**Background**

An integrator equips power-line inspection crews. It fits each craft out for one grid operator's routes, with its own antennas and camera settings. The crews need a petrol-driven unmanned helicopter with a stabilised camera, which can stand beside a pylon for an hour or more and travel in an ordinary van.

**Goals**

- Hover for 1.5 hours on full tanks.
- Carry the integrator's zoom camera: body 104 x 66 x 66 mm, lens 62 mm across and 70 mm long, 620 g, 12 V, with a 1/4-20 UNC socket in its underside.
- Point the camera straight down, 20° above the horizon and 150° to either side, at 50°/s. Keep the picture level when the craft banks 30°.
- Give a steady picture at full zoom in hover.
- Stay controllable down to the ground if the engine stops.
- Let the pilot by radio, and a person beside the craft, each stop the engine.
- Power for the flight controls outlasts the fuel, also in the cold. A failed switch must not cut it. Its battery is changed without tools.

**Constraints**

- Take-off mass at most 25 kg, with fuel and camera.
- Rotor circle at most 2.3 m.
- With the main blades off, the craft fits a space 2.4 m long, 0.9 m wide and 0.9 m high.
- Outdoor use from -20 to 55 °C, with damp and spilt petrol.
- Flight controls run on 7.4 V, and antenna sockets are SMA, to suit the integrator's equipment.
- Forty craft a year.
- The maker is a small precision machine shop. It lays up no composites, and its tumbler takes only small pieces.

# The design

**What ninety minutes of hover costs**

I size the lift at the limit, 25 kg or 245 N. A 2,080 mm rotor sweeps 3.4 m². Lifting takes 1.15 x 245^1.5 / √(2 x 1.225 x 3.4) = 1.5 kW, and I allow 1.0 kW for blade drag. Cooling fan, gears and tail take about 15% of the engine's power, so the crank must give 3.0 kW. A bought 52 cc flat twin gives 3.4 kW at 9,000 rpm. At 550 g/kWh it burns 2.2 L/h, and two 1.8 L bottles last 1.6 h.

A 1.8 m rotor would be handier, but at 55 °C it needs about 3.1 kW when thin air leaves the engine about 3.0. Mine then needs just under 3.0 kW: it hovers, with nothing left to climb.

One big tank 300 mm from the mast would shift the balance by 2.7 kg x 300 / 24 kg = 34 mm as it empties. So a bottle hangs on each side, 14 mm behind the mast.

**Where the camera hangs**

Under the belly, the camera mount would need 473 mm from the ground to its pan drive. The frames' underside stands at 238 mm, so the craft would grow from 0.79 to 1.02 m and miss the van. I hang the camera ahead of the nose instead, on two 25 mm tubes, 486 mm from the mast. The payload battery and data radio go under the boom, 1,047 mm behind the mast, to help balance it.

**From crank to mast**

With the crank upright, one spur stage does it: 17 teeth on 108 give 1,417 rpm. A lying crank would need a bevel pair that carries full power. The pinion is steel and the gear acetal, both hobbed, because they run dry in an open frame. The tooth force is 3.6 N m / 12.75 mm = 280 N, and the root stress 280 / (14 x 1.5 x 0.45) = 30 MPa. That is a lot for hot acetal, so the gear's life must be proved.

A centrifugal clutch lets the engine idle. A sprag bearing in the main gear lets the rotor run on when the engine stops. A second gear, fixed to the mast, drives the tail, which therefore keeps turning too.

**Blades of ash**

We lay up no composites, so the main blades are routed from ash, both from one board, and balanced by the length of a brass bar in each nose. Each pulls with 0.31 kg m x (148 rad/s)² = 6.8 kN. A bare 6 mm bolt would press the 22 mm root with 52 MPa, about where ash crushes. A 16 mm bush and two glued and bolted 7075 plates spread the load.

With the grip itself, the pull is 7 kN. A 51100 thrust bearing takes it, with about 14 kN of static capacity. The M6 spindle screw sees 7,000 / 20.1 = 350 MPa.

I keep a flybar with paddles. A bare head saves many levers, but leaves all damping to the autopilot and its servos. The blades' own twisting moment is about 0.0002 kg m² x 148² x 0.22 = 1 N m each at 13° of pitch, or 30 N at the 32 mm pitch arm. Even if one servo took both blades without the mixers' help, that is 60 N x 25 mm = 1.5 N m, its rating. Three share it.

**Turning the tail 1.3 m away**

The tail must push 19.5 N m / 1.312 m = 15 N. It turns at 6,650 rpm on 350 W, or 0.5 N m. A belt would see its centres move by 1,214 x 23e-6 x 75 = 2.1 mm between -20 and 55 °C. I use a tube between two mitre pairs. It is aluminium, like the boom, so the meshes stay put. Three bearings inside the boom keep its spans under 300 mm.

The tail servo's 1 N m on a 16 mm horn gives 62 N, and the 44:28 bellcrank makes 98 N at the pitch slider. I estimate that the two blades ask for about 25 N, which is still to be tested.

**Frames, legs and covers**

Two pairs of 3 mm 6061 plates carry everything: the upper pair 50 mm apart around mast and pinions, the lower pair 124 mm apart around engine and trays. Laser-cut plate suits forty sets a year. The lower plates are too large for the tumbler, so the router breaks their edges. Bearing blocks and clamps are milled, and round posts turned from bright bar.

The legs are 16 x 2 mm 7075 tube. A 5 g landing on one leg puts 613 N on each foot, 134 mm outside its post: 82 N m and 300 MPa. That would bend 6061. The bolt holes lie on the neutral axis.

Canopy and boom fairing are vacuum-formed ASA under petrol-proof paint. The canopy parts at the mast, so it comes off with the rotor head in place. Boxes and ducts are printed in PA12, which needs no mould. The payload battery's box is painted white, and so takes up about a third of the sun's heat that bare black PA12 would.

**Holding a 30x picture still**

Geared drives have play, and at full zoom half a degree is a good part of the picture. So pan, tilt and roll each have a direct-drive motor of 0.65 N m on two 6803 bearings. The ball weighs about 2.8 kg and should balance within 3 mm, which asks 0.08 N m. The rest turns it.

Pins stop the axes a degree beyond their working range, which saves the leads that run through the shafts' 11 mm bores. Four rubber isolators rated at 15 N each carry the mount. If they tune it to 10 Hz, as I estimate, they pass about 5% of the blades' 47 Hz.

**Current that outlasts the petrol**

The controls draw 4 A on average. Two 9 Ah packs, used to 80% and with three quarters of their charge at -20 °C, last 18 x 0.8 x 0.75 / 4 = 2.7 h. The longest cruise on full tanks is about 2.4 h. With a single pack, one broken battery lead would end the flight, so each has its own lead, and its own diode on the power board. Each is rated at 40 A, and the controls draw 26 A with every servo stalled. The autopilot reports each pack's voltage, because one alone lasts half as long. The main switch closes to turn the supply off, so a broken switch leaves it on. Each servo has its own fuse, and so have autopilot, stop receiver and ignition.

A switch on the left frame, the autopilot's radio cut-off and the helper's hand-held radio stop each break the ignition's feed. The switch lies under the rotor, so a person can reach it only at idle, with the rotor standing still. The hand-held stop is rated for 50 m in the open, and the blades reach 1.04 m from the mast. Its receiver has a latching relay, which opens only on command, since the craft flies out of its range. Servo leads run along the frames. The payload lead runs under fairing and canopy and on into the gimbal's box. A small header tank keeps air out of the fuel hose.

**Putting it together**

The mast with its gears, both pinions and the boom are built on the bench and closed between the upper frames. The right lower frame follows, then the engine, which a bearing on its crank centres in the clutch bell before the mount is tightened. Trays go in, and the left frame closes the box. Legs, exhausts and tanks follow, then swashplate, head and blades, and last the camera mount and canopy. The control batteries unplug, and once their strap is open, each lifts over the rear tie and draws out aft.

**Against the brief**

The model below still lacks the changes called for here. All of them hold up its release.

- Hover 1.5 h: 1.6 h worked at 25 kg; to be tested.
- Camera: met. It sits on a cradle with its own 1/4-20 screw.
- Pointing: met in level flight. 105° down, 30° up, 170° to each side, 60°/s, and ±135° of roll. In a 30° bank the camera only just reaches the horizon on the low side, and nothing above it. The tilt must reach 20 + 30 = 50° up; whether the ball then clears its yoke and the leads under it must be worked out.
- Steady picture: to be tested.
- Engine failure: rotor and tail stay coupled; the landing is to be tested.
- Two engine stops: met, by the pilot's radio and by the helper's hand-held stop, which works from outside the rotor circle. Its reach past the frames, with the ignition sparking, is to be tested.
- Control power: outlasts the fuel by estimate, with little to spare in the cold. A failed switch doesn't cut it. The battery change needs no tools. A broken battery lead leaves one pack, which lasts 9 x 0.8 x 0.75 / 4 = 1.35 h in the cold, so the pilot must land when the autopilot reports it. Whether one pack alone holds its voltage under the servos' peak at -20 °C is to be tested.
- Mass: dry estimates run from 19 to 21.3 kg. With 2.7 kg of petrol that is 24 kg at most. Met on paper, to be weighed; the changes called for here may add 1 kg at most.
- Rotor circle: met, 2.08 m.
- Van: met. 2.15 m long over camera and tail rotor, 0.70 m wide over the flybar, 0.79 m high with the flybar tipped.
- Temperature: not fully met. At 55 °C and 25 kg there is no reserve to climb. That takes a stronger engine, whose mass, thirst and load on the acetal gear must be worked out. The payload battery, which shares a vented box with the radio, may reach its cells' 60 °C, so the radio must move to a box of its own. Where that hangs, clear of the struts and the tail rotor, and how it is held and vented must be worked out. The battery's box is white, and its heat in full sun is still to be tested. So is starting the engine at -20 °C.
- Damp and petrol: the covers are painted, and the power board is varnished with its plugs masked; to be tested.
- 7.4 V and SMA: met.
- Forty a year: met by processes without hard tooling.

Two more weak spots are mine. The camera ball clears the ground by only 32 mm at its worst angle, so crews need a flat landing spot. That stays open, since a dead engine leaves little choice of ground: the legs must grow, within the 0.11 m of height that the van leaves, and their new length must be worked out. And the battery tray may ring near the tail rotor's 111 Hz, which the first ground run must show; if it does, the tray must be stiffened.

design.py (build123d, millimetres) builds the pieces and their assembly, and ends with product, the parts list, where each made piece names the folder of its shop programs. Its other words: bodies: what moves as one, the first standing still; joins: how the copies of a body hold; joints: a tree, each at 0 in the pose drawn; stops: copies that meet at the end of a range; loops: pins that close a linkage; couples: gears, screws, belts and cables; cables: drawn only; order: each copy with the way it comes from, and how far; show: about six seconds of the product at work; yearly: how many are made in a year; spec: the ratings, loads, sizes and flows of such a product; drives: what moves each axis; tools: tool points with their payload; balances: it walks, flies, swims or balances. Part 1 of 5:

FILE: design.py
"""Gasoline unmanned helicopter with a flybar head and a camera ball on nose rails.

The mast stands at x = 0, the tail lies toward +x and the left side toward -y.
"""
import functools
import math
import re
from bisect import bisect
from itertools import accumulate

from build123d import *


# ---------------------------------------------------------------- sizes
# Threads and fits
PITCH = {2.5: 0.45, 3: 0.5, 4: 0.7, 5: 0.8, 6: 1.0}
CLEAR = {3: 3.4, 4: 4.5, 5: 5.5}  # ISO 273 medium
LEAD_IN, PRESS, PIN_D = 0.4, 0.01, 2.98  # a radial bearing's seat is PRESS under its ring; a 3 mm dowel is pressed into PIN_D
CUTTER_R = 3.2  # inside corners left by a 6 mm cutter
BEARINGS = {"685": (5, 11, 5), "688": (8, 16, 5), "6800": (10, 19, 5), "6900": (10, 22, 6), "6902": (15, 28, 7), "6803": (17, 26, 5), "6806": (30, 42, 7)}
THRUST = {"F5-12M": (5, 12, 4), "51100": (10, 24, 9), "51102": (15, 28, 9)}
BACKING = {"F5-12M": 1, "51100": 3}  # washers under the ball tracks of the grips' thrust bearings
SNAP_RINGS = {10: (9.5, 1, 1.3), 20: (19.2, 1.2, 1.75), 30: (29.2, 1.5, 2.3)}  # type SW, by shaft: groove, thickness and radial width
THRUST_PLAY, END_PLAY, GLUE_GAP, THICK_WASHER = 0.2, 0.1, 0.04, (3.2, 9, 1)

ROTOR_AZIMUTH, TEETER, FEATHER, COLLECTIVE, TEETER_PITCH, TEETER_MIX = 60, 15, 9, 4, 3.7, 11.5
TAIL_AZIMUTH, TAIL_PITCH = 42, 5
PAN, TILT = 7, 7

# Frames
PLATE = 3
LOWER_Y, UPPER_Y = 62, 25  # inner faces
LOWER_OUT, UPPER_OUT = LOWER_Y + PLATE, UPPER_Y + PLATE
LOWER_FRAME = [(-232, 478), (-232, 294), (-216, 282), (-170, 284), (-112, 266), (-102, 238), (-62, 238), (-52, 256), (226, 256), (234, 238), (272, 238),
               (272, 400), (118, 400), (106, 428), (-70, 428), (-86, 478), (-158, 478), (-163, 500), (-181, 500), (-186, 478)]
LOWER_WINDOWS = [[(-194, 314), (-66, 314), (-66, 398), (-92, 440), (-194, 440)], [(0, 304), (78, 304), (78, 396), (0, 396)],
                 [(104, 280), (186, 280), (186, 316), (104, 316)], [(104, 344), (186, 344), (186, 380), (104, 380)],
                 [(206, 280), (244, 280), (244, 380), (206, 380)], [(-94, 260), (-68, 260), (-74, 288), (-108, 288)],
                 [(-213, 308), (-201, 308), (-201, 346), (-213, 346)]]
LOWER_HOLES = [(-31, 338, 30), (-36, 378, 16), (-42, 404, 14), (-42, 300, 14)]
UPPER_FRAME = [(-128, 457), (-36, 457), (-30, 474), (44, 474), (50, 457), (87, 457), (87, 428), (-30, 428), (-30, 403), (44, 403), (112, 381),
               (266, 381), (266, 440), (246, 484), (125, 508), (-100, 508), (-128, 480)]
UPPER_WINDOW = [(166, 393), (236, 393), (236, 430), (166, 430)]
TIES = [(-224, 316), (-224, 413), (262, 268)]  # spacers between the lower frames
HEADER_TANK_TIES = [(9, 263), (35, 263)]
POST_D, STUD_OUT = 8, 8
SWITCH_AT = (-212, 366)

# Legs
LEG_X, LEG_TOP, LEG_FLAT, LEG_R, LEG_D, LEG_WALL, LEG_END = (-82, 253), 203, 79, 127, 16, 2, 4
LEG_POST, LEG_BOLT_Z, LEG_BOLT_X, LEG_FORK, LEG_PIN_D = (26, 14), 246, 7, 8, 5.1
LEG_POST_Y = LOWER_OUT + LEG_POST[1] / 2

# Main drive
MODULE, GEAR_TEETH, ENGINE_TEETH, TAIL_TEETH, BACKLASH = 1.5, 108, 17, 23, 0.18
ENGINE_X, LAY_X = -MODULE * (GEAR_TEETH + ENGINE_TEETH) / 2, MODULE * (GEAR_TEETH + TAIL_TEETH) / 2
GEAR_Z, GEAR_W, GEAR_WEB, GEAR_BOLT_R = 434, 14, 6, 32
TAIL_GEAR_Z, TAIL_GEAR_W, TAIL_GEAR_WEB, TAIL_GEAR_BOLT_R, MAGNET_R = 449.5, 6, 3, 17, 73
MAST_D, MAST_WALL, MAST_FOOT, MAST_TOP, GEAR_BOLT_Z = 15, 3, 391, 641, 464
LOWER_BLOCK_Z, LOWER_BLOCK_H, UPPER_BLOCK_Z, UPPER_BLOCK_H, MAST_SCREW_X = 404, 20, 488, 12, 17
PINION_BLOCK_Z, PINION_BLOCK_H, PINION_SCREWS, PINION_TOP_HOLES = 457, 20, (2, 24), [(22, -6), (22, 6)]
ENGINE_Z, MOUNT_T, MOUNT_SCREWS, ENGINE_BOLTS = 304, 8, (-64, -130, -217), 28
CYLINDER_Z, EXHAUST_X, PORT_Y, PORT_D, PORT_END, STARTER_Z = 33, 61, 22, 21, 38, -21  # from the engine's foot
CRANK_D, FAN_SEAT_D = 12, 16
FAN_Z, CLUTCH_Z, CLUTCH_T, CLUTCH_D, BELL_Z, BELL_PIN_Z, SHROUD_EAR = 68, 98, 10, 50, 400, 428, 52
CLUTCH_GAP, CLUTCH_SLIT, CLUTCH_NECK, SHOE_ARC, LINER_H, BELL_DEPTH = 0.15, 4.2, 2.6, 140, 13, 24
CLUTCH_SEAT, CLUTCH_BOSS, CLUTCH_BORE, PILOT_PLAY = 8, 1, 10.03, 0.02
HOOD_AT, HOOD_SLOPE, HOOD_L, HOOD_HALF, HOOD_FOOT, HOOD_SCREWS = (47.5, 83), 20, 57, 30, 49, [(70, 54), (88, 54)]  # from the engine's foot
CARB_AT, THROTTLE_SERVO_X = (-122, -47, 351.5), -172
IGNITION_AT, IGNITION, HALL_AT, HALL = (-207, 413), (56, 24, 20), (66, -32, 457), (10, 8, 5)
DUCT_X, DUCT_SCREWS = -176, [(x, y) for x in (-22, 22) for y in (-26, 26)]

# Servos and ball links
SERVO_BODY, SERVO_HOLES, SERVO_SHAFT, SERVO_TAB, HORN_FACE = (40, 20), (48, 10), 10, 4, 18.5
LONG_HORN, SHORT_HORN = 25, 16
SERVO_Z, RUDDER_AT = 489, (215, 463)
BALL_RISE, BALL_TOP, BALL_D, ROD_END_L = 6, 3.5, 7, 15
LEVER_T, LEVER_W, BUSH_D, BUSH_L, BUSH_FLANGE = 5, 9, 5, 5.2, 0.8

# Swashplate and washout
SWASH_Z, SWASH_DROP, SWASH_ARM, SWASH_FLAT, GUIDE_X, GUIDE_T, GUIDE_SCREWS = 560, 13, 46, 18.5, -44, 10, [(-37, -5.5), (-37, 5.5)]
SWASH_BALL_R, SWASH_BEARING_Z, RETAINER_BOLT_R, SOCKET_KEEPER_R = SWASH_ARM + BALL_RISE, -15.5, 32, 15.7
SIDE_SERVO_X, REAR_SERVO_X = -SWASH_BALL_R / 2 - LONG_HORN, SWASH_BALL_R + LONG_HORN
WASHOUT_Z, WASHOUT_Y, WASHOUT_PIVOT, WASHOUT_OUT, GUIDE_PIN_Y, DRAG_LINK_L = 592, 14, -11, 34, 10.8, 32
WASHOUT_IN = -SWASH_FLAT - BALL_RISE

# Rotor head: x along the blades, y along the flybar, z from the spindle
HUB_Z, HUB_HALF, HUB_W, HUB_FOOT, HUB_BOLT_Z, DAMPER_D, DAMPER_W = 652, 22, 28, -34, -24, 18, 7
FLYBAR_Z, SEESAW_HALF, SEESAW_W, SEESAW_H, SEESAW_BALL_Y = 32, 32, 15.8, 15, 22
GRIP_D, GRIP_FROM, GRIP_FORK, BLADE_BOLT_R, GRIP_END, GRIP_FLAT = 34, 24, 72, 101, 115, 15.5
SPINDLE_HALF, PITCH_ARM_SCREWS, PITCH_ARM_Y, MIXER_LONG, MIXER_SHORT = 62, (33, 41), 32, -20, 14
ROTOR_R, CHORD, BLADE_T, ROOT_T, ROOT_END, ROOT_FLAT, ROOT_BLEND, PITCH_AXIS, TIP_RAKE = 1040, 80, 10, 22, 26, 76, 100, 20, 30
ROOT_BUSH_D, NOSE_WEIGHT, NOSE_WEIGHT_AT, NOSE_TRIM = 16, (400, 6, 5), (700, -11, 1.5), 40
DOUBLER_T, ROOT_BOLTS, SPINDLE_WASHER = 2, [(x, y) for x in (32, 62) for y in (-9, 9)], (6.1, 20, 4)
FLYBAR_D, FLYBAR_HALF, PADDLE_FROM, PADDLE_L, PADDLE_CHORD, PADDLE_T, WEIGHT_L, CAGE_Y, FLYBAR_THREAD = 5, 275, 250, 100, 50, 9, 30, 26, 245

# Boom and tail
BOOM_Z, BOOM_D, BOOM_WALL, BOOM_FROM, BOOM_TO, TAIL_X, TAIL_Y = 412, 30, 1, 126, 1280, 1312, 88
BOOM_BLOCK_X, BOOM_BLOCK_L, BOOM_BLOCK_SCREWS, BOOM_CLAMP_X, BOOM_SCREW_Z = 118, 38, (126, 148), 253, 391
TUBE_D, MITRE_TEETH, MITRE_BACK, MITRE_PIN, HOLDERS_X = 8, 20, 22, 15, (412, 705, 998)
CLAMP_T, CLAMP_LUG, CLAMP_BOLT, PUSHROD_Z, LOOM_Z, LOOM_HOLE = 12, 11, 23, 447, 437, 10
FORMERS_X, STRUT_X, BOX_CLAMPS_X, HANGERS_X = (600, 800), 984, (1016, 1078), (350, 545)
STRUT_D, STRUT_EYE, STRUT_SEAT = 8, 6, 22
CASE_FROM, CASE_LEFT, CASE_RIGHT, CASE_R = 1240, -33, 20, 20
FIN = [(1140, 412), (1242, 479), (1319, 478), (1281, 428), (1294, 384), (1365, 197), (1295, 198), (1167, 390)]
FIN_T, FIN_SCREWS = 2.5, (1247, 1273)
TAIL_R, TAIL_CHORD, TAIL_ROOT_T, TAIL_BOLT_R, TAIL_GRIP_D, TAIL_SPINDLE, TAIL_BALL_R, TAIL_FLAT = 155, 36, 5, 45, 17, 29.5, 16, 8
SLIDER_Y, SLIDER_STUD, CRANK_ARM, BRACKET_T, BRACKET_SCREWS = 44, 26.6, 28, 4, [(-28, -20), (-28, 14)]
SLIDER_ENDS, SLIDER_BORE, SLIDER_KEEPER_R = (-25, 13), 8.04, 12.2
SHAFT_SEAL, MITRE_CASE_SCREWS, TAIL_CASE_SCREWS = (12, 24, 5), [(x, y) for x in (-28, -12) for y in (-16, 16)], [(x, y) for x in (-14, 9) for y in (-29.5, 16.5)]

# Exhaust and tanks
PIPE_Y, PIPE_Z, PIPE_X, PIPE_D, HEADER_D, HEADER_BEND, HEADER_Y, HEADER_KNEE = 85, 400, 182, 46, 18, 27, 79, 128
PIPE_STUB, HANGER_T, PIPE_EYE, WRAP_T = 22, 8, 50, 3
TANK_X, TANK_Y, TANK_Z, TANK, TANK_R, NECK_D, NECK_H = 14, 153, 274, (134, 78, 192), 14, 52, 44
NIPPLE_RISE, HOSE_HOLE, TANK_POST_L, TANK_POSTS, TANK_PAD = 10, 9, 44, [(-36, 14), (36, 14), (-18, 144), (18, 144)], (20, 100, 5)
SHIELD, SHIELD_RISE, SHIELD_SCREWS = (164, 112), 78, (108, 76)
BARB_D, HOSE_D, CLUNK_AT, HEADER_TANK, HEADER_TANK_X = 4, 6, (22, 7.6), (36, 50, 34), 22  # for petrol hose 3 x 6
TANK_BAR_Z, TANK_BAR, TANK_BAR_HOLES, TANK_RAIL_D, TIN = 418, (166, 14, 3), 106, 12, 1.5

# Canopy and fairing: x, half width and height of the shoulder, height of the crown (inside)
SKIN, SKIRT, DRAFT = 1.2, 16, 0.055
CANOPY = [(-378, 7, 522, 534), (-340, 44, 512, 548), (-300, 75, 498, 561), (-250, 102, 480, 573), (-205, 116, 468, 580), (-172, 117, 464, 584),
          (-100, 112, 456, 587), (0, 100, 450, 586), (70, 96, 446, 576), (135, 93, 442, 562), (200, 90, 436, 548), (270, 86, 426, 535),
          (350, 76, 420, 527), (392, 66, 420, 519), (425, 55, 420, 502), (456, 45, 420, 485)]
CANOPY_EDGE = [(-377, 530), (-340, 522), (-300, 506), (-250, 489), (-205, 478), (-150, 481), (-98, 487), (-72, 466), (110, 466), (272, 455), (278, 433), (455, 433)]
CANOPY_FULL, MAST_HOLE, GPS_X, GPS_Z, GPS_HOLE, GROMMET_D = 2.8, (19, 73, 54), -143, 574, 43, 8
CANOPY_SEAM, SEAM_GAP = 45, 0.4  # the halves part at the mast
CANOPY_POSTS = [(-172, 492), (135, 478), (CANOPY_SEAM, 501)]
FAIRING = [(420, 33, 412, 477), (600, 33, 412, 477), (800, 33, 412, 477), (1015, 33, 412, 477), (1075, 29, 417, 472), (1140, 24, 420, 466), (1200, 23, 424, 462), (1268, 23, 424, 461)]
FAIRING_EDGE = [(421, 402), (640, 404), (1140, 424), (1228, 427), (1234, 441), (1267, 441)]
FAIRING_FULL, FAIRING_SLITS, SLIT, SLIT_TOP = 3.6, (792, 868), 4, 437

# Avionics
TRAY_X, TRAY_L, TRAY_Z, TRAY_SCREWS, TRAY_SCREW_RISE = 142, 160, (256, 320), (-50, 54), 12
BOARD, BOARD_HOLES, BOARD_AT, STANDOFF_H = (84, 58, 1.6), (76, 50), (-28, -23), 8
SERVO_PLUGS, SERVO_PLUG_PITCH = ("throttle servo", "left servo", "right servo", "rear servo", "tail servo"), 13
PLUGS = {"left battery": (-30, 14), "right battery": (-15, 14), "radio stop": (37, -3), "main switch": (-35, 2.5), "Hall sensor": (27, 21), "ignition switch": (27, -2), "ignition": (27, 8), "autopilot": (2, 23),
         **{name: ((k - 2) * SERVO_PLUG_PITCH, -22) for k, name in enumerate(SERVO_PLUGS)}}  # on the power board
CABLE_HOLE, WHIP_AT, COAX_AT = 7, (71, -23), (71, -8)
SERVO_BATTERY, SERVO_BATTERY_X, SERVO_BATTERY_Y, STRAP_X = (150, 24, 47), -2, 27.5, -8  # four 21700 cells, 2S2P; two packs stand side by side on the lower tray
TAIL_BOX, TAIL_BOX_X, TAIL_BOX_TOP, TAIL_BOX_SCREWS = (100, 96, 65), 1047, 378, (89, 85)
PAYLOAD_BATTERY, PAYLOAD_BATTERY_X, BOX_SWITCH_AT = (67, 74, 56), 14, (10, 41.5)
DATA_RADIO, DATA_RADIO_X = (18, 70, 50), -34  # stands clear of the battery, with an air channel along either face
CLIPS_X, CLIP_Z = (-48, 58), 470

# Rails and camera mount
RAIL_Y, RAIL_Z, RAIL_D, RAIL_WALL, RAIL_FROM, RAIL_TO, RAIL_CLAMPS_X = 100, 463, 25, 1.5, -597, -96, (-206, -140)
RAIL_BOLT, RAIL_SCREW_Z = 21.5, 7
PAN_X, BAR_T, BAR_TOP, ISOLATOR_H, ISOLATOR_HOLES = -486, 14, 18, 25, 24
SPIDER_D, SPIDER_T, SPIDER_ARM_T, SPIDER_SCREWS, BOX_POSTS = 128, 4, 10, (45, 57), [(x, y) for x in (-14, 14) for y in (-47, 47)]
GIMBAL_BOX, GIMBAL_BOX_Z, GIMBAL_BOX_SCREWS = (150, 112, 25), 518, (139, 101)
BALL_Z, YOKE_GAP, YOKE_Y, YOKE_TOP, YOKE_BLOCK, YOKE_BLOCK_SCREW = 230, 70, 155, 188, (48, 12), 17
YOKE_OUTER = [(174, -26), (180, 30), (179, 85), (163, 145), (130, 190), (95, 208), (0, 210)]
YOKE_INNER = [(149, -26), (149, 25), (141, 72), (120, 122), (84, 162), (42, 182), (0, 186)]
YOKE_HOLES, YOKE_SPACERS = [(164, 46, 16), (157, 86, 21), (139, 135, 26), (98, 178, 24)], [(168, 106), (99, 199)]

# Direct drive of pan, tilt and roll: z along its shaft, from the housing's face
DRIVE_D, DRIVE_L, STATOR_D, STATOR_Z, STACK, AIR_GAP_D = 72, 36, 60, -26, 14, 38
DRIVE_MOUNT_R, DRIVE_COVER_R, FLANGE_D, FLANGE_TOP, FLANGE_BOLT_R, PILOT_D, CABLE_BORE, TRUNNION_L = 26, 33, 36, 7, 13, 16, 11, 36
STOP_PIN_Z, STOP_R, NUT_SPACER = 3.4, 22.6, 1
PAN_STOP, TILT_STOPS, ROLL_STOP = 171, (-106, 31), 136  # the controller halts a degree short of each

# Camera ball: x back along the line of sight, from the tilt axis
SEAM_X, BALL_WALL, RING_R, SCOOP_R, SCOOP_X, WINDOW_R = -55, 2, 144.5, 126, -100, 66
FRONT_SHELL, NOSE_SLOPE = [(140, SEAM_X), (119, -125), (WINDOW_R + 2, -185)], (1, 0, 0.8)
REAR_SHELL = [(140, SEAM_X + PLATE), (135, 50), (0, 149)]
CHEEK_Y, CHEEK_T, CHEEK_SCREW_Z, BACK_X, BACK_T, CAMERA, CAMERA_BACK = 112, 6, 16, 70, 5, (104, 66), 55  # the ball balances on its tilt axis
ROLL_X = BACK_X + BACK_T


# ---------------------------------------------------------------- helpers
X, Y, Z = Vector(1, 0, 0), Vector(0, 1, 0), Vector(0, 0, 1)
UP, DOWN = (Align.CENTER, Align.CENTER, Align.MIN), (Align.CENTER, Align.CENTER, Align.MAX)
CUT, KEEP = Mode.SUBTRACT, Mode.INTERSECT
SIDES = (-1, 1)


def at(x, y, z, up=Z, along=None):
    """The place at x, y, z whose own z points along `up`, and its x `along`."""
    return Plane((x, y, z), x_dir=along, z_dir=up).location


def spot(place, x=0, y=0, z=0):
    return (place * Pos(x, y, z)).position


def way(place, own=Z):
    return spot(place, *own) - place.position


def polar(radius, count, first=0, z=0, up=Z):
    return [Rot(0, 0, first + k * 360 / count) * at(radius, 0, z, up) for k in range(count)]


def grid(length, width):
    return [(a * length / 2, b * width / 2) for a in SIDES for b in SIDES]


def outline(corners, radius=0):
    """A polygon with rounded corners; a third number is that corner's own radius."""
    with BuildSketch() as shape:
        Polygon(*[c[:2] for c in corners], align=None)
        for corner in corners:
            if r := corner[2] if len(corner) > 2 else radius:
                fillet(shape.vertices().sort_by_distance((*corner[:2], 0))[0], r)
    return shape.sketch


def half_section(corners):
    """A turned piece's section from (radius, z) corners; a third number is that corner's chamfer."""
    points = []
    for k, corner in enumerate(corners):
        here, neighbours = Vector(corner[:2]), (corners[k - 1], corners[(k + 1) % len(corners)])
        points += [here + (Vector(n[:2]) - here).normalized() * corner[2] for n in neighbours] if len(corner) > 2 else [here]
    return Plane.XZ * Face(Wire.make_polygon(points))


def sleeve(bore, outside, z0, z1, edge=0):
    """The section of a plain ring, or of a plain round if the bore is 0."""
    broken = (edge,) if edge else ()
    return half_section([(bore / 2, z0), (outside / 2, z0, *broken), (outside / 2, z1, *broken), (bore / 2, z1)])


def drilled(places, d, depth):
    with Locations(*places):
        Cylinder(d / 2, depth, align=DOWN, mode=CUT)


def tapped(places, d, depth):
    """Blind threads: the core hole goes three pitches deeper."""
    drilled(places, d, depth)
    drilled(places, round(d - PITCH[d], 1), depth + 3 * PITCH[d])


def seat(places, d, depth):
    """A bore with a lead-in."""
    drilled(places, d, depth)
    with Locations(*places):
        Cone(d / 2, d / 2 + LEAD_IN, LEAD_IN, align=DOWN, mode=CUT)


def seat_d(size):
    return BEARINGS[size][1] - PRESS if size in BEARINGS else THRUST[size][1] + THRUST_PLAY


def bearing_seat(places, size):
    seat(places, seat_d(size), {**BEARINGS, **THRUST}[size][2])


def slab(x0, x1, y0, y1, z0, z1, mode=Mode.ADD):
    with Locations((x0, y0, z0)):
        Box(x1 - x0, y1 - y0, z1 - z0, align=(Align.MIN,) * 3, mode=mode)


def stud(places, d, height):
    with Locations(*places):
        Cylinder(d / 2, height, align=UP)


def ring_groove(shaft, z, oversize=0):
    """The corners of a snap ring's groove, which runs down from z."""
    (groove, thick, _), r = SNAP_RINGS[shaft], (shaft + oversize) / 2
    return [(r, z), (groove / 2, z), (groove / 2, z - thick - 0.1), (r, z - thick - 0.1)]


def spur_teeth(teeth):
    """Involute teeth of 20 degrees, the first on +x."""
    pitch_r, pressure = MODULE * teeth / 2, math.radians(20)
    base_r, tip_r, root_r = pitch_r * math.cos(pressure), pitch_r + MODULE, pitch_r - 1.25 * MODULE
    involute = lambda r: math.tan(a := math.acos(min(base_r / r, 1))) - a
    half = lambda r: (math.pi * MODULE - 2 * BACKLASH) / 4 / pitch_r + involute(pitch_r) - involute(r)
    flank_r = max(base_r, root_r + 0.3 * MODULE)
    flank = [(root_r, half(flank_r) + 0.2 * MODULE / root_r)] + [(r, half(r)) for r in (flank_r, (flank_r + tip_r) / 2, tip_r)]
    edges, step = [], 2 * math.pi / teeth
    for k in range(teeth):
        a, b, c = ([Vector(r * math.cos(n * step + s * t), r * math.sin(n * step + s * t)) for r, t in flank] for n, s in ((k, -1), (k, 1), (k + 1, -1)))
        edges += [Edge.make_line(a[0], a[1]), Edge.make_three_point_arc(*a[1:]), Edge.make_line(a[3], b[3]),
                  Edge.make_three_point_arc(*b[:0:-1]), Edge.make_line(b[1], b[0]), Edge.make_line(b[0], c[0])]
    return Face(Wire(edges))


def airfoil_half(share, thick, tail):
    """Half the thickness of a symmetric NACA four-digit section with a blunt trailing edge."""
    return 5 * thick * (0.2969 * math.sqrt(share) - 0.126 * share - 0.3516 * share**2 + 0.2843 * share**3 - 0.1036 * share**4) + tail / 2 * share


def airfoil(x, nose, chord, thick, tail):
    """The section across a blade at x, with its nose `nose` ahead (-y) of the pitch axis."""
    shares = [(1 - math.cos(k * math.pi / 14)) / 2 for k in range(15)]
    sides = [Edge.make_spline([Vector(x, s * chord - nose, side * airfoil_half(s, thick, tail)) for s in shares]) for side in SIDES]
    return Face(Wire([*sides, Edge.make_line(sides[0] @ 1, sides[1] @ 1)]))


def arch(row, full):
    """Points across a formed cover at one row: a full-shouldered crown on drafted skirts."""
    x, half, shoulder, crown = row
    turns = [k * math.pi / 400 for k in range(200)]
    fine = [Vector(x, half + DRAFT * SKIRT, shoulder - SKIRT)]
    fine += [Vector(x, (half - DRAFT * (crown - shoulder) * rise) * math.cos(t) ** (2 / full), shoulder + rise * (crown - shoulder)) for t in turns for rise in [math.sin(t) ** (2 / full)]]
    fine.append(Vector(x, 0, crown))
    run = [0, *accumulate((b - a).length for a, b in zip(fine, fine[1:]))]
    spots = [(bisect(run, s := run[-1] * k / 10) - 1, s) for k in range(10)]
    side = [fine[i] + (fine[i + 1] - fine[i]) * ((s - run[i]) / (run[i + 1] - run[i])) for i, s in spots]
    return side + [fine[-1]] + [Vector(x, -p.Y, p.Z) for p in side[::-1]]


def even(rows, count):
    """Rows at even steps along x, on curves that pass through the given ones and never overshoot them."""
    steps = [b[0] - a[0] for a, b in zip(rows, rows[1:])]
    rates = [[(v - u) / h for u, v in zip(a, b)] for a, b, h in zip(rows, rows[1:], steps)]
    slopes = [rates[0], *([2 * p * q / (p + q) if p * q > 0 else 0 for p, q in zip(a, b)] for a, b in zip(rates, rates[1:])), rates[-1]]
    for i in range(count):
        x = rows[0][0] + i * sum(steps) / (count - 1)
        k = max(n for n in range(len(steps)) if rows[n][0] <= x)
        t, h = (x - rows[k][0]) / steps[k], steps[k]
        yield [(1 + 2 * t) * (1 - t) ** 2 * a + t * (1 - t) ** 2 * h * p + t * t * (3 - 2 * t) * b + t * t * (t - 1) * h * q for a, b, p, q in zip(rows[k], rows[k + 1], slopes[k], slopes[k + 1])]


def cover_face(rows, full):
    """The inner face of a formed cover, lofted through its rows."""
    curves = [Edge.make_spline(points := arch(row, full), parameters=list(range(len(points)))) for row in even(rows, 24)]
    face = Shell.make_loft([Wire([c]) for c in curves]).faces()[0]
    return face if face.normal_at().Z > 0 else -face


def skin_at(face, start, heading):
    """Where a line from `start` meets a cover's inner face."""
    hits = [p for p, _ in face.find_intersection_points(Axis(start, heading)) if (p - Vector(start)).dot(heading) > 0]
    return min(hits, key=lambda p: (p - Vector(start)).length)


# ---------------------------------------------------------------- airframe
PINION_SCREW_Z = PINION_BLOCK_Z + PINION_BLOCK_H / 2
SPACERS = ([(s * MAST_SCREW_X, LOWER_BLOCK_Z + LOWER_BLOCK_H / 2) for s in SIDES] + [(ENGINE_X - x, PINION_SCREW_Z) for x in PINION_SCREWS]
           + [(x, BOOM_SCREW_Z) for x in (*BOOM_BLOCK_SCREWS, BOOM_CLAMP_X)])  # between the two frames of a side
UPPER_SCREWS = [(s * MAST_SCREW_X, UPPER_BLOCK_Z + UPPER_BLOCK_H / 2) for s in SIDES] + [(LAY_X + x, PINION_SCREW_Z) for x in PINION_SCREWS]
SERVO_WINDOWS = [(SIDE_SERVO_X - SERVO_SHAFT, SERVO_Z), (REAR_SERVO_X + SERVO_SHAFT, SERVO_Z), (RUDDER_AT[0] - SERVO_SHAFT, RUDDER_AT[1])]
MOUNT_EDGE = [(x, ENGINE_Z - MOUNT_T / 2) for x in MOUNT_SCREWS]
LEG_BOLTS = [(x + s * LEG_BOLT_X, LEG_BOLT_Z) for x in LEG_X for s in SIDES]
RAIL_SCREWS = [(x, RAIL_Z + s * RAIL_SCREW_Z) for x in RAIL_CLAMPS_X for s in SIDES]
TRAY_EDGE = [(TRAY_X + x, z + TRAY_SCREW_RISE) for x in TRAY_SCREWS for z in TRAY_Z]
TANK_TRAY_EDGE, HOSE_AT = [(TANK_X + x, TANK_Z + z) for x, z in TANK_POSTS], (TANK_X, TANK_Z + NIPPLE_RISE)
TANK_RAIL_GAP = TANK[0] + TANK_RAIL_D + 1
TANK_RAILS = [(TANK_X + s * TANK_RAIL_GAP / 2, TANK_BAR_Z) for s in SIDES]


@functools.cache
def make_lower_frame():
    with BuildPart() as frame:
        with BuildSketch():
            add(outline(LOWER_FRAME, 5))
            for window in LOWER_WINDOWS:
                add(outline(window, 5.5), mode=CUT)
            for x, z, d in [*LOWER_HOLES, (*SWITCH_AT, 6.2), (*HOSE_AT, HOSE_HOLE)]:
                with Locations((x, z)):
                    Circle(d / 2, mode=CUT)
            with Locations(*SPACERS, *MOUNT_EDGE, *LEG_BOLTS, *RAIL_SCREWS, *TIES, *HEADER_TANK_TIES, *TANK_TRAY_EDGE, *TANK_RAILS):
                Circle(CLEAR[4] / 2, mode=CUT)
            with Locations(*TRAY_EDGE, CANOPY_POSTS[0]):
                Circle(CLEAR[3] / 2, mode=CUT)
        extrude(amount=PLATE)
    return frame.part


@functools.cache
def make_upper_frame():
    with BuildPart() as frame:
        with BuildSketch():
            add(outline(UPPER_FRAME, 4))
            add(outline(UPPER_WINDOW, 8), mode=CUT)
            with Locations(*SERVO_WINDOWS):
                RectangleRounded(SERVO_BODY[0] + 0.8, SERVO_BODY[1] + 0.8, 1.5, mode=CUT)
                with Locations(*grid(*SERVO_HOLES)):
                    Circle(CLEAR[3] / 2, mode=CUT)
            with Locations((SWASH_BALL_R, SERVO_Z)):  # for the driver
                Circle(5, mode=CUT)
            with Locations((RUDDER_AT[0], PUSHROD_Z + 3)):
                SlotCenterToCenter(6, 10, rotation=90, mode=CUT)
            with Locations(*SPACERS, *UPPER_SCREWS):
                Circle(CLEAR[4] / 2, mode=CUT)
            with Locations(*CANOPY_POSTS[1:]):
                Circle(CLEAR[3] / 2, mode=CUT)
        extrude(amount=PLATE)
    return frame.part


def post(length, thread, d=POST_D, depth=None):
    """A round spacer, tapped at both ends."""
    with BuildPart() as rod:
        revolve(sleeve(0, d, 0, length, LEAD_IN))
        tapped([at(0, 0, length), at(0, 0, 0, -Z)], thread, depth or 2 * thread + 5)
    return rod.part


@functools.cache
def make_frame_tie():
    return post(2 * LOWER_Y, 4)


@functools.cache
def make_frame_spacer():
    """Screws onto a stud in a bearing block and clamps the upper frame; the lower frame is screwed to its other end."""
    length = LOWER_Y - UPPER_OUT
    with BuildPart() as spacer:
        add(post(length, 4, depth=10.5))
        drilled([at(POST_D, 0, length / 2, X)], 3.1, 2 * POST_D)  # for a tommy bar
    return spacer.part


@functools.cache
def make_leg():
    with BuildPart() as leg:
        with BuildLine(Plane.YZ) as path:
            half = LEG_FLAT + LEG_R
            FilletPolyline((-half, LEG_END - LEG_TOP), (-half, 0), (half, 0), (half, LEG_END - LEG_TOP), radius=LEG_R)
        with BuildSketch(Plane((0, -half, LEG_END - LEG_TOP))):
            Circle(LEG_D / 2)
            Circle(LEG_D / 2 - LEG_WALL, mode=CUT)
        sweep(path=path.wire())
        drilled([at(LEG_D, s * LEG_POST_Y, 0, X) for s in SIDES], LEG_PIN_D, 2 * LEG_D)  # on the neutral axis of a landing
    return leg.part


@functools.cache
def make_leg_post():
    """A fork astride the leg, whose axis runs along its z; a bolt through both keeps the leg from swinging."""
    width, thick = LEG_POST
    top = LEG_BOLT_Z - LEG_TOP
    with BuildPart() as block:
        half = [(width / 2, -LEG_FORK, 2), (width / 2, 11, 2), (8.5, 16, 4), (8.5, 24, 4), (width / 2, 32, 4), (width / 2, top + 7, 4)]
        extrude(outline(half + [(-x, y, r) for x, y, r in half[::-1]]), thick / 2, both=True)
        drilled([at(0, 0, thick)], LEG_D, 2 * thick)
        slab(-LEG_D / 2, LEG_D / 2, -LEG_FORK, 0, -thick, thick, CUT)
        drilled([at(s * LEG_BOLT_X, top, thick) for s in SIDES], CLEAR[4], 2 * thick)
        drilled([at(width, 0, 0, X)], LEG_PIN_D, 2 * width)
    return block.part


def side_threads(xs, z, half=UPPER_Y):
    tapped([at(x, s * half, z, s * Y) for x in xs for s in SIDES], 4, 11.5)


@functools.cache
def make_lower_mast_block():
    with BuildPart() as block:
        with BuildSketch():
            RectangleRounded(52, 2 * UPPER_Y, 2)
        extrude(amount=LOWER_BLOCK_H)
        drilled([at(0, 0, LOWER_BLOCK_H)], 23, LOWER_BLOCK_H)
        bearing_seat([at(0, 0, LOWER_BLOCK_H)], "6902")
        bearing_seat([at(0, 0, 0, -Z)], "51102")
        side_threads((-MAST_SCREW_X, MAST_SCREW_X), LOWER_BLOCK_H / 2)
    return block.part


@functools.cache
def make_upper_mast_block():
    with BuildPart() as block:
        half = [(26, UPPER_Y, 2), (-26, UPPER_Y, 2), (-26, 12, 5.5), (-40.5, 12, 2)]
        extrude(outline(half + [(x, -y, r) for x, y, r in half[::-1]]), UPPER_BLOCK_H)
        drilled([at(0, 0, UPPER_BLOCK_H)], 23, UPPER_BLOCK_H)
        bearing_seat([at(0, 0, UPPER_BLOCK_H)], "6902")
        drilled([at(x, y, UPPER_BLOCK_H) for x, y in GUIDE_SCREWS], CLEAR[3], UPPER_BLOCK_H)
        side_threads((-MAST_SCREW_X, MAST_SCREW_X), UPPER_BLOCK_H / 2)
    return block.part


@functools.cache
def make_pinion_block():
    with BuildPart() as block:
        half = [(30, UPPER_Y, 2), (-4, UPPER_Y, 2), (-15, 9, 6)]
        extrude(outline(half + [(x, -y, r) for x, y, r in half[::-1]]), PINION_BLOCK_H)
        drilled([at(0, 0, PINION_BLOCK_H)], 18, PINION_BLOCK_H)
        bearing_seat([at(0, 0, PINION_BLOCK_H), at(0, 0, 0, -Z)], "6900")
        tapped([at(x, y, PINION_BLOCK_H) for x, y in PINION_TOP_HOLES], 3, 6)
        tapped([at(x, s * UPPER_Y, PINION_BLOCK_H / 2, s * Y) for x in PINION_SCREWS for s in SIDES], 4, 11.5)
    return block.part


@functools.cache
def make_engine_mount():
    servo = (THROTTLE_SERVO_X - SERVO_SHAFT, CARB_AT[1])
    with BuildPart() as mount:
        with BuildSketch():
            add(outline([(-224, -LOWER_Y), (-56, -LOWER_Y), (-56, LOWER_Y), (-224, LOWER_Y)], 2))
            with Locations((ENGINE_X, 0)):
                Circle(31, mode=CUT)
                with Locations(*grid(2 * ENGINE_BOLTS, 2 * ENGINE_BOLTS)):
                    Circle(CLEAR[5] / 2, mode=CUT)
            with Locations((DUCT_X, 0)):
                RectangleRounded(62, 38, 6, mode=CUT)
                with Locations(*DUCT_SCREWS):
                    Circle(3 / 2, mode=CUT)  # M3
            with Locations(servo):
                RectangleRounded(SERVO_BODY[0] + 2, SERVO_BODY[1] + 2, CUTTER_R, mode=CUT)
                with Locations(*grid(*SERVO_HOLES)):
                    Circle(3 / 2, mode=CUT)  # M3
            with Locations((-97, -48), (-97, 48)):
                SlotOverall(48, 18, mode=CUT)
            with Locations((ENGINE_X, 35)):  # lets the starter's cord guide through
                Rectangle(12, 20, mode=CUT)
        extrude(amount=MOUNT_T)
        tapped([at(x, s * LOWER_Y, MOUNT_T / 2, s * Y) for x in MOUNT_SCREWS for s in SIDES], 4, 10.5)
    return mount.part


def folded(corners, thick, radius):
    """The section of a bent strip, from the corners of its middle line."""
    with BuildSketch() as strip:
        with BuildLine() as middle:
            FilletPolyline(*corners, radius=radius + thick / 2)
        for edge in middle.edges():
            rails = [[edge @ t + Z.cross(edge % t) * s * thick / 2 for t in (0, 0.5, 1)] for s in SIDES]
            sides = [Edge.make_line(r[0], r[2]) if edge.geom_type == GeomType.LINE else Edge.make_three_point_arc(*r) for r in rails]
            add(Face(Wire([*sides, *(Edge.make_line(rails[0][k], rails[1][k]) for k in (0, 2))])))
    return strip.sketch


TRAY_RIM, TRAY_HALF = 19, LOWER_Y - TIN / 2
TRAY_FOLDS = [(-TRAY_HALF, TRAY_RIM), (-TRAY_HALF, TIN / 2), (TRAY_HALF, TIN / 2), (TRAY_HALF, TRAY_RIM)]
TRAY_STANDOFFS = [(BOARD_AT[0] + x, BOARD_AT[1] + y) for x, y in grid(*BOARD_HOLES)]
STRAP_SLOTS = [(STRAP_X, SERVO_BATTERY_Y + s * (SERVO_BATTERY[1] + 1)) for s in SIDES]


@functools.cache
def make_tray():
    with BuildPart() as tray:
        extrude(Plane.YZ * folded(TRAY_FOLDS, TIN, TIN), TRAY_L / 2, both=True)
        drilled([at(x, s * LOWER_Y, TRAY_SCREW_RISE, s * Y) for x in TRAY_SCREWS for s in SIDES], 4.2, TIN)
        with BuildSketch():
            with Locations(*TRAY_STANDOFFS):
                Circle(4.2 / 2)
            with Locations(WHIP_AT):
                Circle(6.5 / 2)  # SMA bulkhead socket
            with Locations(COAX_AT):
                Circle(CABLE_HOLE / 2)
            with Locations(*STRAP_SLOTS):
                SlotOverall(24, 4)
            with Locations(BOARD_AT):
                RectangleRounded(56, 34, 6)
        extrude(amount=TIN, mode=CUT)
    return tray.part


TANK_OUT = TANK_Y + TANK[1] / 2 - LOWER_OUT  # from the frame to the tank's outer face
TANK_TRAY_L, TANK_TRAY_BACK, TANK_LIP, TANK_SCALLOPS = 124, 152, 20, [(-36, 26), (36, 26)]
TANK_TRAY_FOLDS = [(TANK_POST_L + TIN / 2, TANK_TRAY_BACK), (TANK_POST_L + TIN / 2, -TIN / 2), (TANK_OUT + TIN / 2, -TIN / 2), (TANK_OUT + TIN / 2, TANK_LIP)]


@functools.cache
def make_tank_tray():
    """The frame lies at y = 0, and the tank stands on z = 0; the tall back carries the heat shield."""
    with BuildPart() as tray:
        extrude(Plane.YZ * folded(TANK_TRAY_FOLDS, TIN, TIN), TANK_TRAY_L / 2, both=True)
        drilled([at(x, TANK_POST_L, z, -Y) for x, z in TANK_POSTS], CLEAR[4], TIN)
        drilled([at(x, TANK_POST_L, SHIELD_RISE + z, -Y) for x, z in grid(*SHIELD_SCREWS)], CLEAR[3], TIN)
        with BuildSketch(Plane.XZ.offset(-TANK_POST_L)):
            with Locations((0, NIPPLE_RISE + 12)):
                SlotCenterToCenter(24, 8, rotation=90)  # for the tank's nipple
        extrude(amount=-TIN, mode=CUT)
        drilled([at(x, TANK_OUT, z, -Y) for x, z in TANK_SCALLOPS], 40, TIN)
    return tray.part


@functools.cache
def make_heat_shield():
    """Bright sheet on standoffs between the wrapped header and the tank's tray, with open air on both sides."""
    with BuildPart() as shield:
        with BuildSketch():
            RectangleRounded(*SHIELD, 8)
            with Locations(*grid(*SHIELD_SCREWS)):
                Circle(4.2 / 2, mode=CUT)
        extrude(amount=TIN)
    return shield.part


@functools.cache
def make_tank_post():
    return post(TANK_POST_L, 4, depth=8)


@functools.cache
def make_tank_rail():
    return post(TANK_OUT, 4, TANK_RAIL_D)


@functools.cache
def make_tank_bar():
    """Across the two rails; it presses the tank against its pads."""
    with BuildPart() as bar:
        with BuildSketch():
            RectangleRounded(*TANK_BAR[:2], 3)
            with GridLocations(TANK_RAIL_GAP, 0, 2, 1):
                Circle(CLEAR[4] / 2, mode=CUT)
            with GridLocations(TANK_BAR_HOLES, 0, 2, 1):
                Circle(3, mode=CUT)
        extrude(amount=TANK_BAR[2])
    return bar.part


@functools.cache
def make_fuel_tank():
    length, width, height = TANK
    with BuildPart() as bottle:
        for wall, mode in ((0, Mode.ADD), (1.6, CUT)):
            with BuildPart(mode=mode) as body:
                with BuildSketch(Plane.XY.offset(wall)):
                    RectangleRounded(length - 2 * wall, width - 2 * wall, TANK_R + 4 - wall)
                extrude(amount=height - 2 * wall)
                fillet(body.edges().group_by(Axis.Z)[-1], TANK_R + 3 - wall)
                fillet(body.edges().group_by(Axis.Z)[0], 5 - wall)
                stud([at(0, 0, height - 20)], NECK_D - 5 * wall, NECK_H + 20 + 18)
        stud([at(0, -width / 2 + 8, NIPPLE_RISE, -Y)], BARB_D, 16)  # barbed outside and inside
        drilled([at(0, -width / 2 - 8, NIPPLE_RISE, -Y)], 2.5, 16)
    return bottle.part


@functools.cache
def make_clunk():
    return turned((0, 0), (BARB_D / 2, 0), (BARB_D / 2, 6), (6, 6, 1), (6, 22, 1), (0, 22))


HEADER_TANK_Z, HEADER_OUTLET_Y = HEADER_TANK_TIES[0][1] + POST_D / 2, -17


@functools.cache
def make_header_tank():
    """Both tanks flood it; its outlet draws through a felt filter in the middle, where no bubble reaches."""
    length, width, height = HEADER_TANK
    rise = HOSE_AT[1] - HEADER_TANK_Z
    with BuildPart() as bottle:
        with BuildSketch():
            RectangleRounded(length, width, 4)
        extrude(amount=height)
        stud([at(TANK_X - HEADER_TANK_X, s * width / 2, rise, s * Y) for s in SIDES], BARB_D, 8)
        stud([at(-length / 2, HEADER_OUTLET_Y, rise, -X)], 8, 9)  # shut-off cock, with its handle below
        stud([at(-length / 2 - 5, HEADER_OUTLET_Y, rise, -Z)], 6, 16)
        stud([at(-length / 2 - 9, HEADER_OUTLET_Y, rise, -X)], BARB_D, 8)
    return bottle.part


@functools.cache
def make_tank_cap():
    with BuildPart() as cap:
        revolve(half_section([(NECK_D / 2, 0), (NECK_D / 2 + 2, 0), (NECK_D / 2 + 2, 22, 3), (3, 22), (3, 28), (1, 28), (1, 18), (NECK_D / 2, 18)]))  # with its vent
        with Locations(*polar(NECK_D / 2 + 2.4, 24)):
            Cylinder(1.2, 17, align=UP, mode=CUT)
    return cap.part


def header_corners(side):
    x, z = ENGINE_X - side * EXHAUST_X, ENGINE_Z + CYLINDER_Z
    return [Vector(p) - Vector(x, 0, z) for p in ((x, side * PORT_Y, z), (x, side * HEADER_Y, z), (HEADER_KNEE, side * PIPE_Y, PIPE_Z), (PIPE_X + 8, side * PIPE_Y, PIPE_Z))]


def header_path(side):
    """Straights and bends in turn, from the port to the pipe."""
    corners = header_corners(side)
    points, edges = [corners[0]], []
    for before, corner, after in zip(corners, corners[1:], corners[2:]):
        a, b = (corner - before).normalized(), (after - corner).normalized()
        reach = HEADER_BEND * math.tan(math.radians(a.get_angle(b)) / 2)
        edges += [Edge.make_line(points[-1], corner - a * reach), Edge.make_tangent_arc(corner - a * reach, a, corner + b * reach)]
        points.append(corner + b * reach)
    return [*edges, Edge.make_line(points[-1], corners[-1])]


def swept_tube(edges, outside, wall):
    with BuildPart() as tube:
        with BuildSketch(Plane(edges[0] @ 0, z_dir=edges[0] % 0)):
            Circle(outside / 2)
            Circle(outside / 2 - wall, mode=CUT)
        sweep(path=Wire(edges))
    return tube.part


def header(side):
    return swept_tube(header_path(side), HEADER_D, 1)


@functools.cache
def header_wrap(side):  # from where the header leaves the frame to beyond the tank
    _, bend, straight, *_ = header_path(side)
    return swept_tube([bend.trim(0.6, 1), straight], HEADER_D + 2 * WRAP_T, WRAP_T)


@functools.cache
def make_left_header():
    return header(-1)


@functools.cache
def make_right_header():
    return header(1)


@functools.cache
def band_clamp(stub):
    """Stepped: it grips the stub of a port or a pipe below z = 0 and the header above."""
    with BuildPart() as band:
        revolve(half_section([(stub / 2, -7), (stub / 2 + 1.5, -7), (stub / 2 + 1.5, 8), (HEADER_D / 2, 8), (HEADER_D / 2, 0), (stub / 2, 0)]))
        slab(stub / 2 + 0.5, 19, -4, 4, -4, 5)
        stud([at(15.5, -9, 0.5, Y)], 6, 18)
    return band.part


@functools.cache
def make_tuned_pipe():
    outside = [(PIPE_STUB / 2, 0), (PIPE_STUB / 2, 12), (PIPE_D / 2, 156), (PIPE_D / 2, 385), (13, 425), (6, 440), (6, 496)]
    with BuildPart() as pipe:
        revolve(half_section(outside + [(r - 0.8, z) for r, z in outside[:1:-1]] + [(8, 12), (8, 8), (HEADER_D / 2, 8), (HEADER_D / 2, 0)]))
    return pipe.part


@functools.cache
def make_pipe_ring():
    """Lines a hanger's eye and grips the pipe, which can still grow through it."""
    r, eye, half = (PIPE_D - 1) / 2, PIPE_EYE / 2, HANGER_T / 2
    return turned((r, half + 3), (eye + 3, half + 3, 1), (eye + 3, half), (eye, half), (eye, -half), (eye + 0.7, -half), (eye - 0.5, -half - 2), (r, -half - 2))


def clamp_lug(half):
    """Slit and bolt hole of the lug under a ring that grips the boom."""
    slab(-1.6, 1.6, -40, 0, -half, half, CUT)
    drilled([at(-CLAMP_LUG, -CLAMP_BOLT, 0, -X)], CLEAR[4], CLAMP_LUG + 4)


@functools.cache
def make_pipe_hanger():
    drop = PIPE_Z - BOOM_Z
    with BuildPart() as hanger:
        with BuildSketch() as shape:
            Circle(BOOM_D / 2 + 6)
            with Locations((-PIPE_Y, drop), (PIPE_Y, drop)):
                Circle(PIPE_EYE / 2 + 3)
            with Locations((0, -20)):
                Rectangle(2 * PIPE_Y - PIPE_D, 14)
            fillet([v for v in shape.vertices() if -30 < v.Y < -10 and abs(v.X) < PIPE_Y], CUTTER_R)
            with Locations((-PIPE_Y, drop), (PIPE_Y, drop)):
                Circle(PIPE_EYE / 2, mode=CUT)
            Circle(BOOM_D / 2 + 0.1, mode=CUT)
        extrude(amount=HANGER_T / 2, both=True)
        drilled([at(0, -27, 0, -Y)], 4, 14)  # M4 set screw
    return hanger.part


@functools.cache
def make_rail():
    with BuildPart() as tube:
        revolve(sleeve(RAIL_D - 2 * RAIL_WALL, RAIL_D, 0, RAIL_TO - RAIL_FROM))
    return tube.part

@functools.cache
def make_rail_clamp():
    """About the rail's axis; the frame lies at -x."""
    reach = RAIL_Y - LOWER_OUT
    with BuildPart() as clamp:
        extrude(outline([(-reach, -12, 1), (-14, -12), (-9, -17), (-9, -26, 2), (9, -26, 2), (9, -15), (16, -8, 8), (16, 16, 15.5), (-8, 16, 8), (-14, 12), (-reach, 12, 1)], 4), BAR_T / 2, both=True)
        drilled([at(0, 0, BAR_T)], RAIL_D + 0.1, 2 * BAR_T)
        slab(-1.6, 1.6, -27, 0, -BAR_T, BAR_T, CUT)
        drilled([at(9, -RAIL_BOLT, 0, X)], CLEAR[3], 9)
        drilled([at(0, -RAIL_BOLT, 0, X)], 3, 9)  # M3
        tapped([at(-reach, s * RAIL_SCREW_Z, 0, -X) for s in SIDES], 4, 10.5)
    return clamp.part


# ---------------------------------------------------------------- covers
@functools.cache
def canopy_face():
    return cover_face(CANOPY, CANOPY_FULL)


@functools.cache
def fairing_face():
    return cover_face(FAIRING, FAIRING_FULL)


def above(edge, radius):
    """All that lies over a cover's lower edge, seen from the side."""
    return Plane.XZ * outline([(*edge[0], 0), *edge[1:-1], (*edge[-1], 0), (edge[-1][0], 620, 0), (edge[0][0], 620, 0)], radius)


def canopy_half(side):  # formed ASA under fuel-proof paint
    """Each half is pinned by two posts of its own, and shares the two on the seam."""
    with BuildPart() as shell:
        add(Solid.thicken(canopy_face(), SKIN))
        extrude(above(CANOPY_EDGE, 6), 150, both=True, mode=KEEP)
        slab(*sorted((CANOPY_SEAM + side * SEAM_GAP / 2, side * 600)), -150, 150, 380, 620, KEEP)
        with BuildSketch(Plane.XY.offset(540)):
            with Locations((MAST_HOLE[0], 0)):
                SlotOverall(2 * MAST_HOLE[1], 2 * MAST_HOLE[2])
            with Locations((GPS_X, 0)):
                Circle(GPS_HOLE / 2)
        extrude(amount=70, mode=CUT)
        drilled([at(x, 150, z, Y) for x, z in CANOPY_POSTS], GROMMET_D, 300)
    return shell.part


@functools.cache
def make_canopy():
    return canopy_half(-1)


@functools.cache
def make_rear_canopy():
    return canopy_half(1)


@functools.cache
def make_boom_fairing():  # formed ASA under fuel-proof paint
    with BuildPart() as shell:
        add(Solid.thicken(fairing_face(), SKIN))
        extrude(above(FAIRING_EDGE, 4), 60, both=True, mode=KEEP)
        with BuildSketch(Plane.XZ):
            with Locations(*[(x, SLIT_TOP - 25) for x in FAIRING_SLITS]):
                SlotOverall(50, SLIT, rotation=90)
        extrude(amount=60, both=True, mode=CUT)
        drilled([at(x, 0, 490) for x in (*FORMERS_X, STRUT_X)], CLEAR[4], 20)
    return shell.part


GROMMET_LIP = 3


@functools.cache
def canopy_post_end(k):
    x, z = CANOPY_POSTS[k]
    return round(skin_at(canopy_face(), (x, 0, z), Y).Y - GROMMET_LIP)


@functools.cache
def make_front_canopy_post():
    return post(canopy_post_end(0) - LOWER_OUT, 3)


@functools.cache
def make_rear_canopy_post():
    return post(canopy_post_end(1) - UPPER_OUT, 3)


@functools.cache
def make_middle_canopy_post():
    return post(canopy_post_end(2) - UPPER_OUT, 3)


@functools.cache
def make_grommet():
    with BuildPart() as grommet:
        lip, top = GROMMET_LIP, 2 * GROMMET_LIP + SKIN
        revolve(half_section([(1.6, 0), (3.6, 0), (4.6, lip - 0.6), (4.6, lip), (4, lip), (4, lip + SKIN), (5.2, lip + SKIN), (5.2, top, 1), (1.6, top)]))
    return grommet.part


@functools.cache
def cable_grommet(wall, hole=CABLE_HOLE):
    """Its collar lies on the sheet at z = 0."""
    r = hole / 2
    return turned((r - 1.2, 1.2), (r + 1.2, 1.2, 0.5), (r + 1.2, 0), (r, 0), (r, -wall), (r + 0.5, -wall), (r - 0.3, -wall - 1.2), (r - 1.2, -wall - 1.2))


@functools.cache
def make_rail_plug():
    bore = RAIL_D / 2 - RAIL_WALL
    return turned((0, 1.5), (RAIL_D / 2, 1.5, 0.6), (RAIL_D / 2, 0), (bore + 0.04, 0), (bore + 0.04, -10, 0.6), (bore - 1.5, -10), (bore - 1.5, 0), (0, 0))


GPS_FOOT = PINION_BLOCK_Z + PINION_BLOCK_H


@functools.cache
def make_gps_plate():
    reach = ENGINE_X - GPS_X
    with BuildPart() as plate:
        with BuildSketch():
            add(outline([(15, -12), (30, -12), (reach + 7, -7), (reach + 7, 7), (30, 12), (15, 12)], 4))
            with Locations(*PINION_TOP_HOLES, (reach, 0)):
                Circle(CLEAR[3] / 2, mode=CUT)
        extrude(amount=PLATE)
    return plate.part


@functools.cache
def make_gps_post():
    return post(GPS_Z - GPS_FOOT - PLATE, 3)


@functools.cache
def make_gps_antenna():
    with BuildPart() as puck:
        revolve(half_section([(0, -8), (1.5, -8), (1.5, 0), (20.5, 0), (20.5, 12, 1.5), (0, 12)]))
    return puck.part


# ---------------------------------------------------------------- engine and main drive
CARB_REL = Vector(CARB_AT) - Vector(ENGINE_X, 0, ENGINE_Z)
CARB_BORE, CARB_STUB = 14, 17
CARB_HALF, CARB_SCREW, ENGINE_TOP, HEAD_X, GUIDE_END = 9, 12.5, 66, 98, 56
HOOD_BOSSES = [at(k * x, s * HOOD_HALF, z, -s * Y) for k in SIDES for x, z in HOOD_SCREWS for s in SIDES]
PILOT_Z = CLUTCH_Z + CLUTCH_T + CLUTCH_BOSS  # the bearing that centres the bell on the crank
CRANK_TOP = PILOT_Z + BEARINGS["6800"][2] - 0.5


@functools.cache
def make_engine():
    with BuildPart() as engine:
        with BuildSketch():
            RectangleRounded(70, 70, 7)
        extrude(amount=10)
        stud([at(0, 0, 0)], 66, ENGINE_TOP)  # crankcase
        stud([at(0, 0, 0, -Z)], 58, 26)  # pull starter with its cord guide
        stud([at(0, 24, STARTER_Z, Y)], 7, GUIDE_END - 24)
        drilled([at(0, GUIDE_END, STARTER_Z, Y)], 3, 8)
        with BuildSketch(Plane.XY.offset(ENGINE_TOP - 3)):  # floor of the fan's scroll
            Circle(46)
            SlotCenterToCenter(2 * SHROUD_EAR, 12, rotation=90)
        extrude(amount=3)
        for s in SIDES:
            stud([at(0, 0, CYLINDER_Z, s * X)], 42, HEAD_X)
            with BuildSketch(*[Plane.YZ.offset(s * x - 1) for x in range(42, HEAD_X, 6)]):  # fins
                with Locations((0, CYLINDER_Z)):
                    RectangleRounded(56, 54, 8)
            extrude(amount=2)
        for s in SIDES:  # exhaust ports
            stud([at(-s * EXHAUST_X, 0, CYLINDER_Z, s * Y)], PORT_D, PORT_END)
            drilled([at(-s * EXHAUST_X, s * PORT_END, CYLINDER_Z, s * Y)], HEADER_D, PORT_END - PORT_Y)
            drilled([at(-s * EXHAUST_X, s * PORT_END, CYLINDER_Z, s * Y)], HEADER_D - 3, PORT_END - 8)
            stud([at(s * HEAD_X, 0, CYLINDER_Z, s * X)], 8, 16)  # spark plug
        stud([p for p in HOOD_BOSSES if p.position.Y < 0], 7, 2 * HOOD_HALF)
        drilled([p * at(0, 0, 0, -Z) for p in HOOD_BOSSES], 3, 6)
        face = CARB_REL.Y + CARB_HALF
        slab(CARB_REL.X - 16, CARB_REL.X + 16, face, -18, CARB_REL.Z - 10, CARB_REL.Z + 10)  # manifold
        drilled([at(CARB_REL.X, face, CARB_REL.Z, -Y)], CARB_BORE, 14)
        drilled([at(CARB_REL.X + s * CARB_SCREW, face, CARB_REL.Z, -Y) for s in SIDES], 4, 10)
        drilled([at(x, y, 0, -Z) for x, y in grid(2 * ENGINE_BOLTS, 2 * ENGINE_BOLTS)], 5, 10)
        drilled([at(0, s * SHROUD_EAR, ENGINE_TOP) for s in SIDES], 3, 3)
        drilled([at(0, 0, ENGINE_TOP)], CRANK_D + 0.06, 40)
    return engine.part


def crank_flats(d, play=0, flat_play=0):
    """A seat on the crank, with two flats 1 mm deep: the round centres, the flats drive."""
    with BuildSketch() as shape:
        Circle((d + play) / 2)
        Rectangle(2 * d, d - 2 + flat_play, mode=KEEP)
        fillet([v for v in shape.vertices() if abs(v.Y) > 1], 2.2)
    return shape.sketch


@functools.cache
def make_crankshaft():
    """Each step ends short of what sits on it, so that one screw clamps pilot bearing, clutch and fan on the collar."""
    with BuildPart() as shaft:
        stud([at(0, 0, ENGINE_TOP - 39.9)], CRANK_D, 41)
        stud([at(0, 0, ENGINE_TOP + 0.1)], 21, FAN_Z - ENGINE_TOP - 0.1)
        extrude(Pos(0, 0, FAN_Z) * crank_flats(FAN_SEAT_D), CLUTCH_Z - FAN_Z - 0.5)
        extrude(Pos(0, 0, FAN_Z) * crank_flats(CRANK_D), CLUTCH_Z + CLUTCH_SEAT - FAN_Z)
        stud([at(0, 0, CLUTCH_Z)], BEARINGS["6800"][0], CRANK_TOP - CLUTCH_Z)
        drilled([at(0, 0, CRANK_TOP)], 6, 16)
    return shaft.part


@functools.cache
def make_starter_knob():
    return turned((0, 8), (1.5, 8), (1.5, 0), (3.5, 0), (3.5, 22), (13, 26, 1), (13, 34, 2), (0, 34))


@functools.cache
def make_plug_cap():
    with BuildPart() as cap:
        revolve(half_section([(3.85, 0), (8, 0), (8, 22, 3), (0, 22), (0, 12), (3.85, 12)]))
    return cap.part


@functools.cache
def make_carburettor():
    with BuildPart() as body:
        Box(32, 2 * CARB_HALF, 26)
        stud([at(0, 0, 0, -Y)], CARB_STUB, CARB_HALF + 12)
        stud([at(16, 0, 0, X)], BARB_D, 7)  # fuel inlet
        drilled([at(0, -21, 0, -Y)], CARB_BORE, 30)
        drilled([at(s * CARB_SCREW, CARB_HALF, 0, Y) for s in SIDES], CLEAR[4], 2 * CARB_HALF)
        drilled([at(0, 0, -13, -Z)], 4.06, 7)
    return body.part


THROTTLE_DROP = 21  # from the bore to the lever's underside


@functools.cache
def make_throttle_lever():
    with BuildPart() as lever:
        with BuildSketch(Plane.XY.offset(-THROTTLE_DROP)):
            with Locations((0, -SHORT_HORN / 2)):
                SlotCenterToCenter(SHORT_HORN, 8, rotation=90)
            with Locations((0, -SHORT_HORN)):
                Circle(3 / 2, mode=CUT)
        extrude(amount=3)
        stud([at(0, 0, -THROTTLE_DROP)], 4, THROTTLE_DROP - 6.1)
    return lever.part


@functools.cache
def make_air_filter():
    with BuildPart() as foam:
        revolve(half_section([(CARB_STUB / 2, 0), (14, 0, 1), (12, 14, 2), (0, 14), (0, 10), (CARB_STUB / 2, 10)]))
    return foam.part


FAN_R, FAN_DISC, FAN_H, FAN_HUB_R, FAN_FLATS = 41, 2.5, 18, 11, 10


def fan_section(rim):
    """Turned with its rim as high as the blades; the upper bore centres it."""
    top, bore = CLUTCH_Z - FAN_Z, FAN_SEAT_D / 2 + 0.02
    return half_section([(FAN_SEAT_D / 2 - 1, 0), (FAN_R, 0), (FAN_R, rim), (FAN_HUB_R, rim), (FAN_HUB_R, top, LEAD_IN), (bore, top, LEAD_IN), (bore, FAN_FLATS), (FAN_SEAT_D / 2 - 1, FAN_FLATS)])


@functools.cache
def make_fan():
    with BuildPart() as fan:
        revolve(fan_section(FAN_DISC))
        with BuildSketch(Plane.XY.offset(FAN_DISC)):
            with PolarLocations(30, 12):
                SlotOverall(21, 2, rotation=-28)  # leaning back
        extrude(amount=FAN_H - FAN_DISC)
        extrude(crank_flats(FAN_SEAT_D, 0.1, 0.15), FAN_FLATS, mode=CUT)
    return fan.part
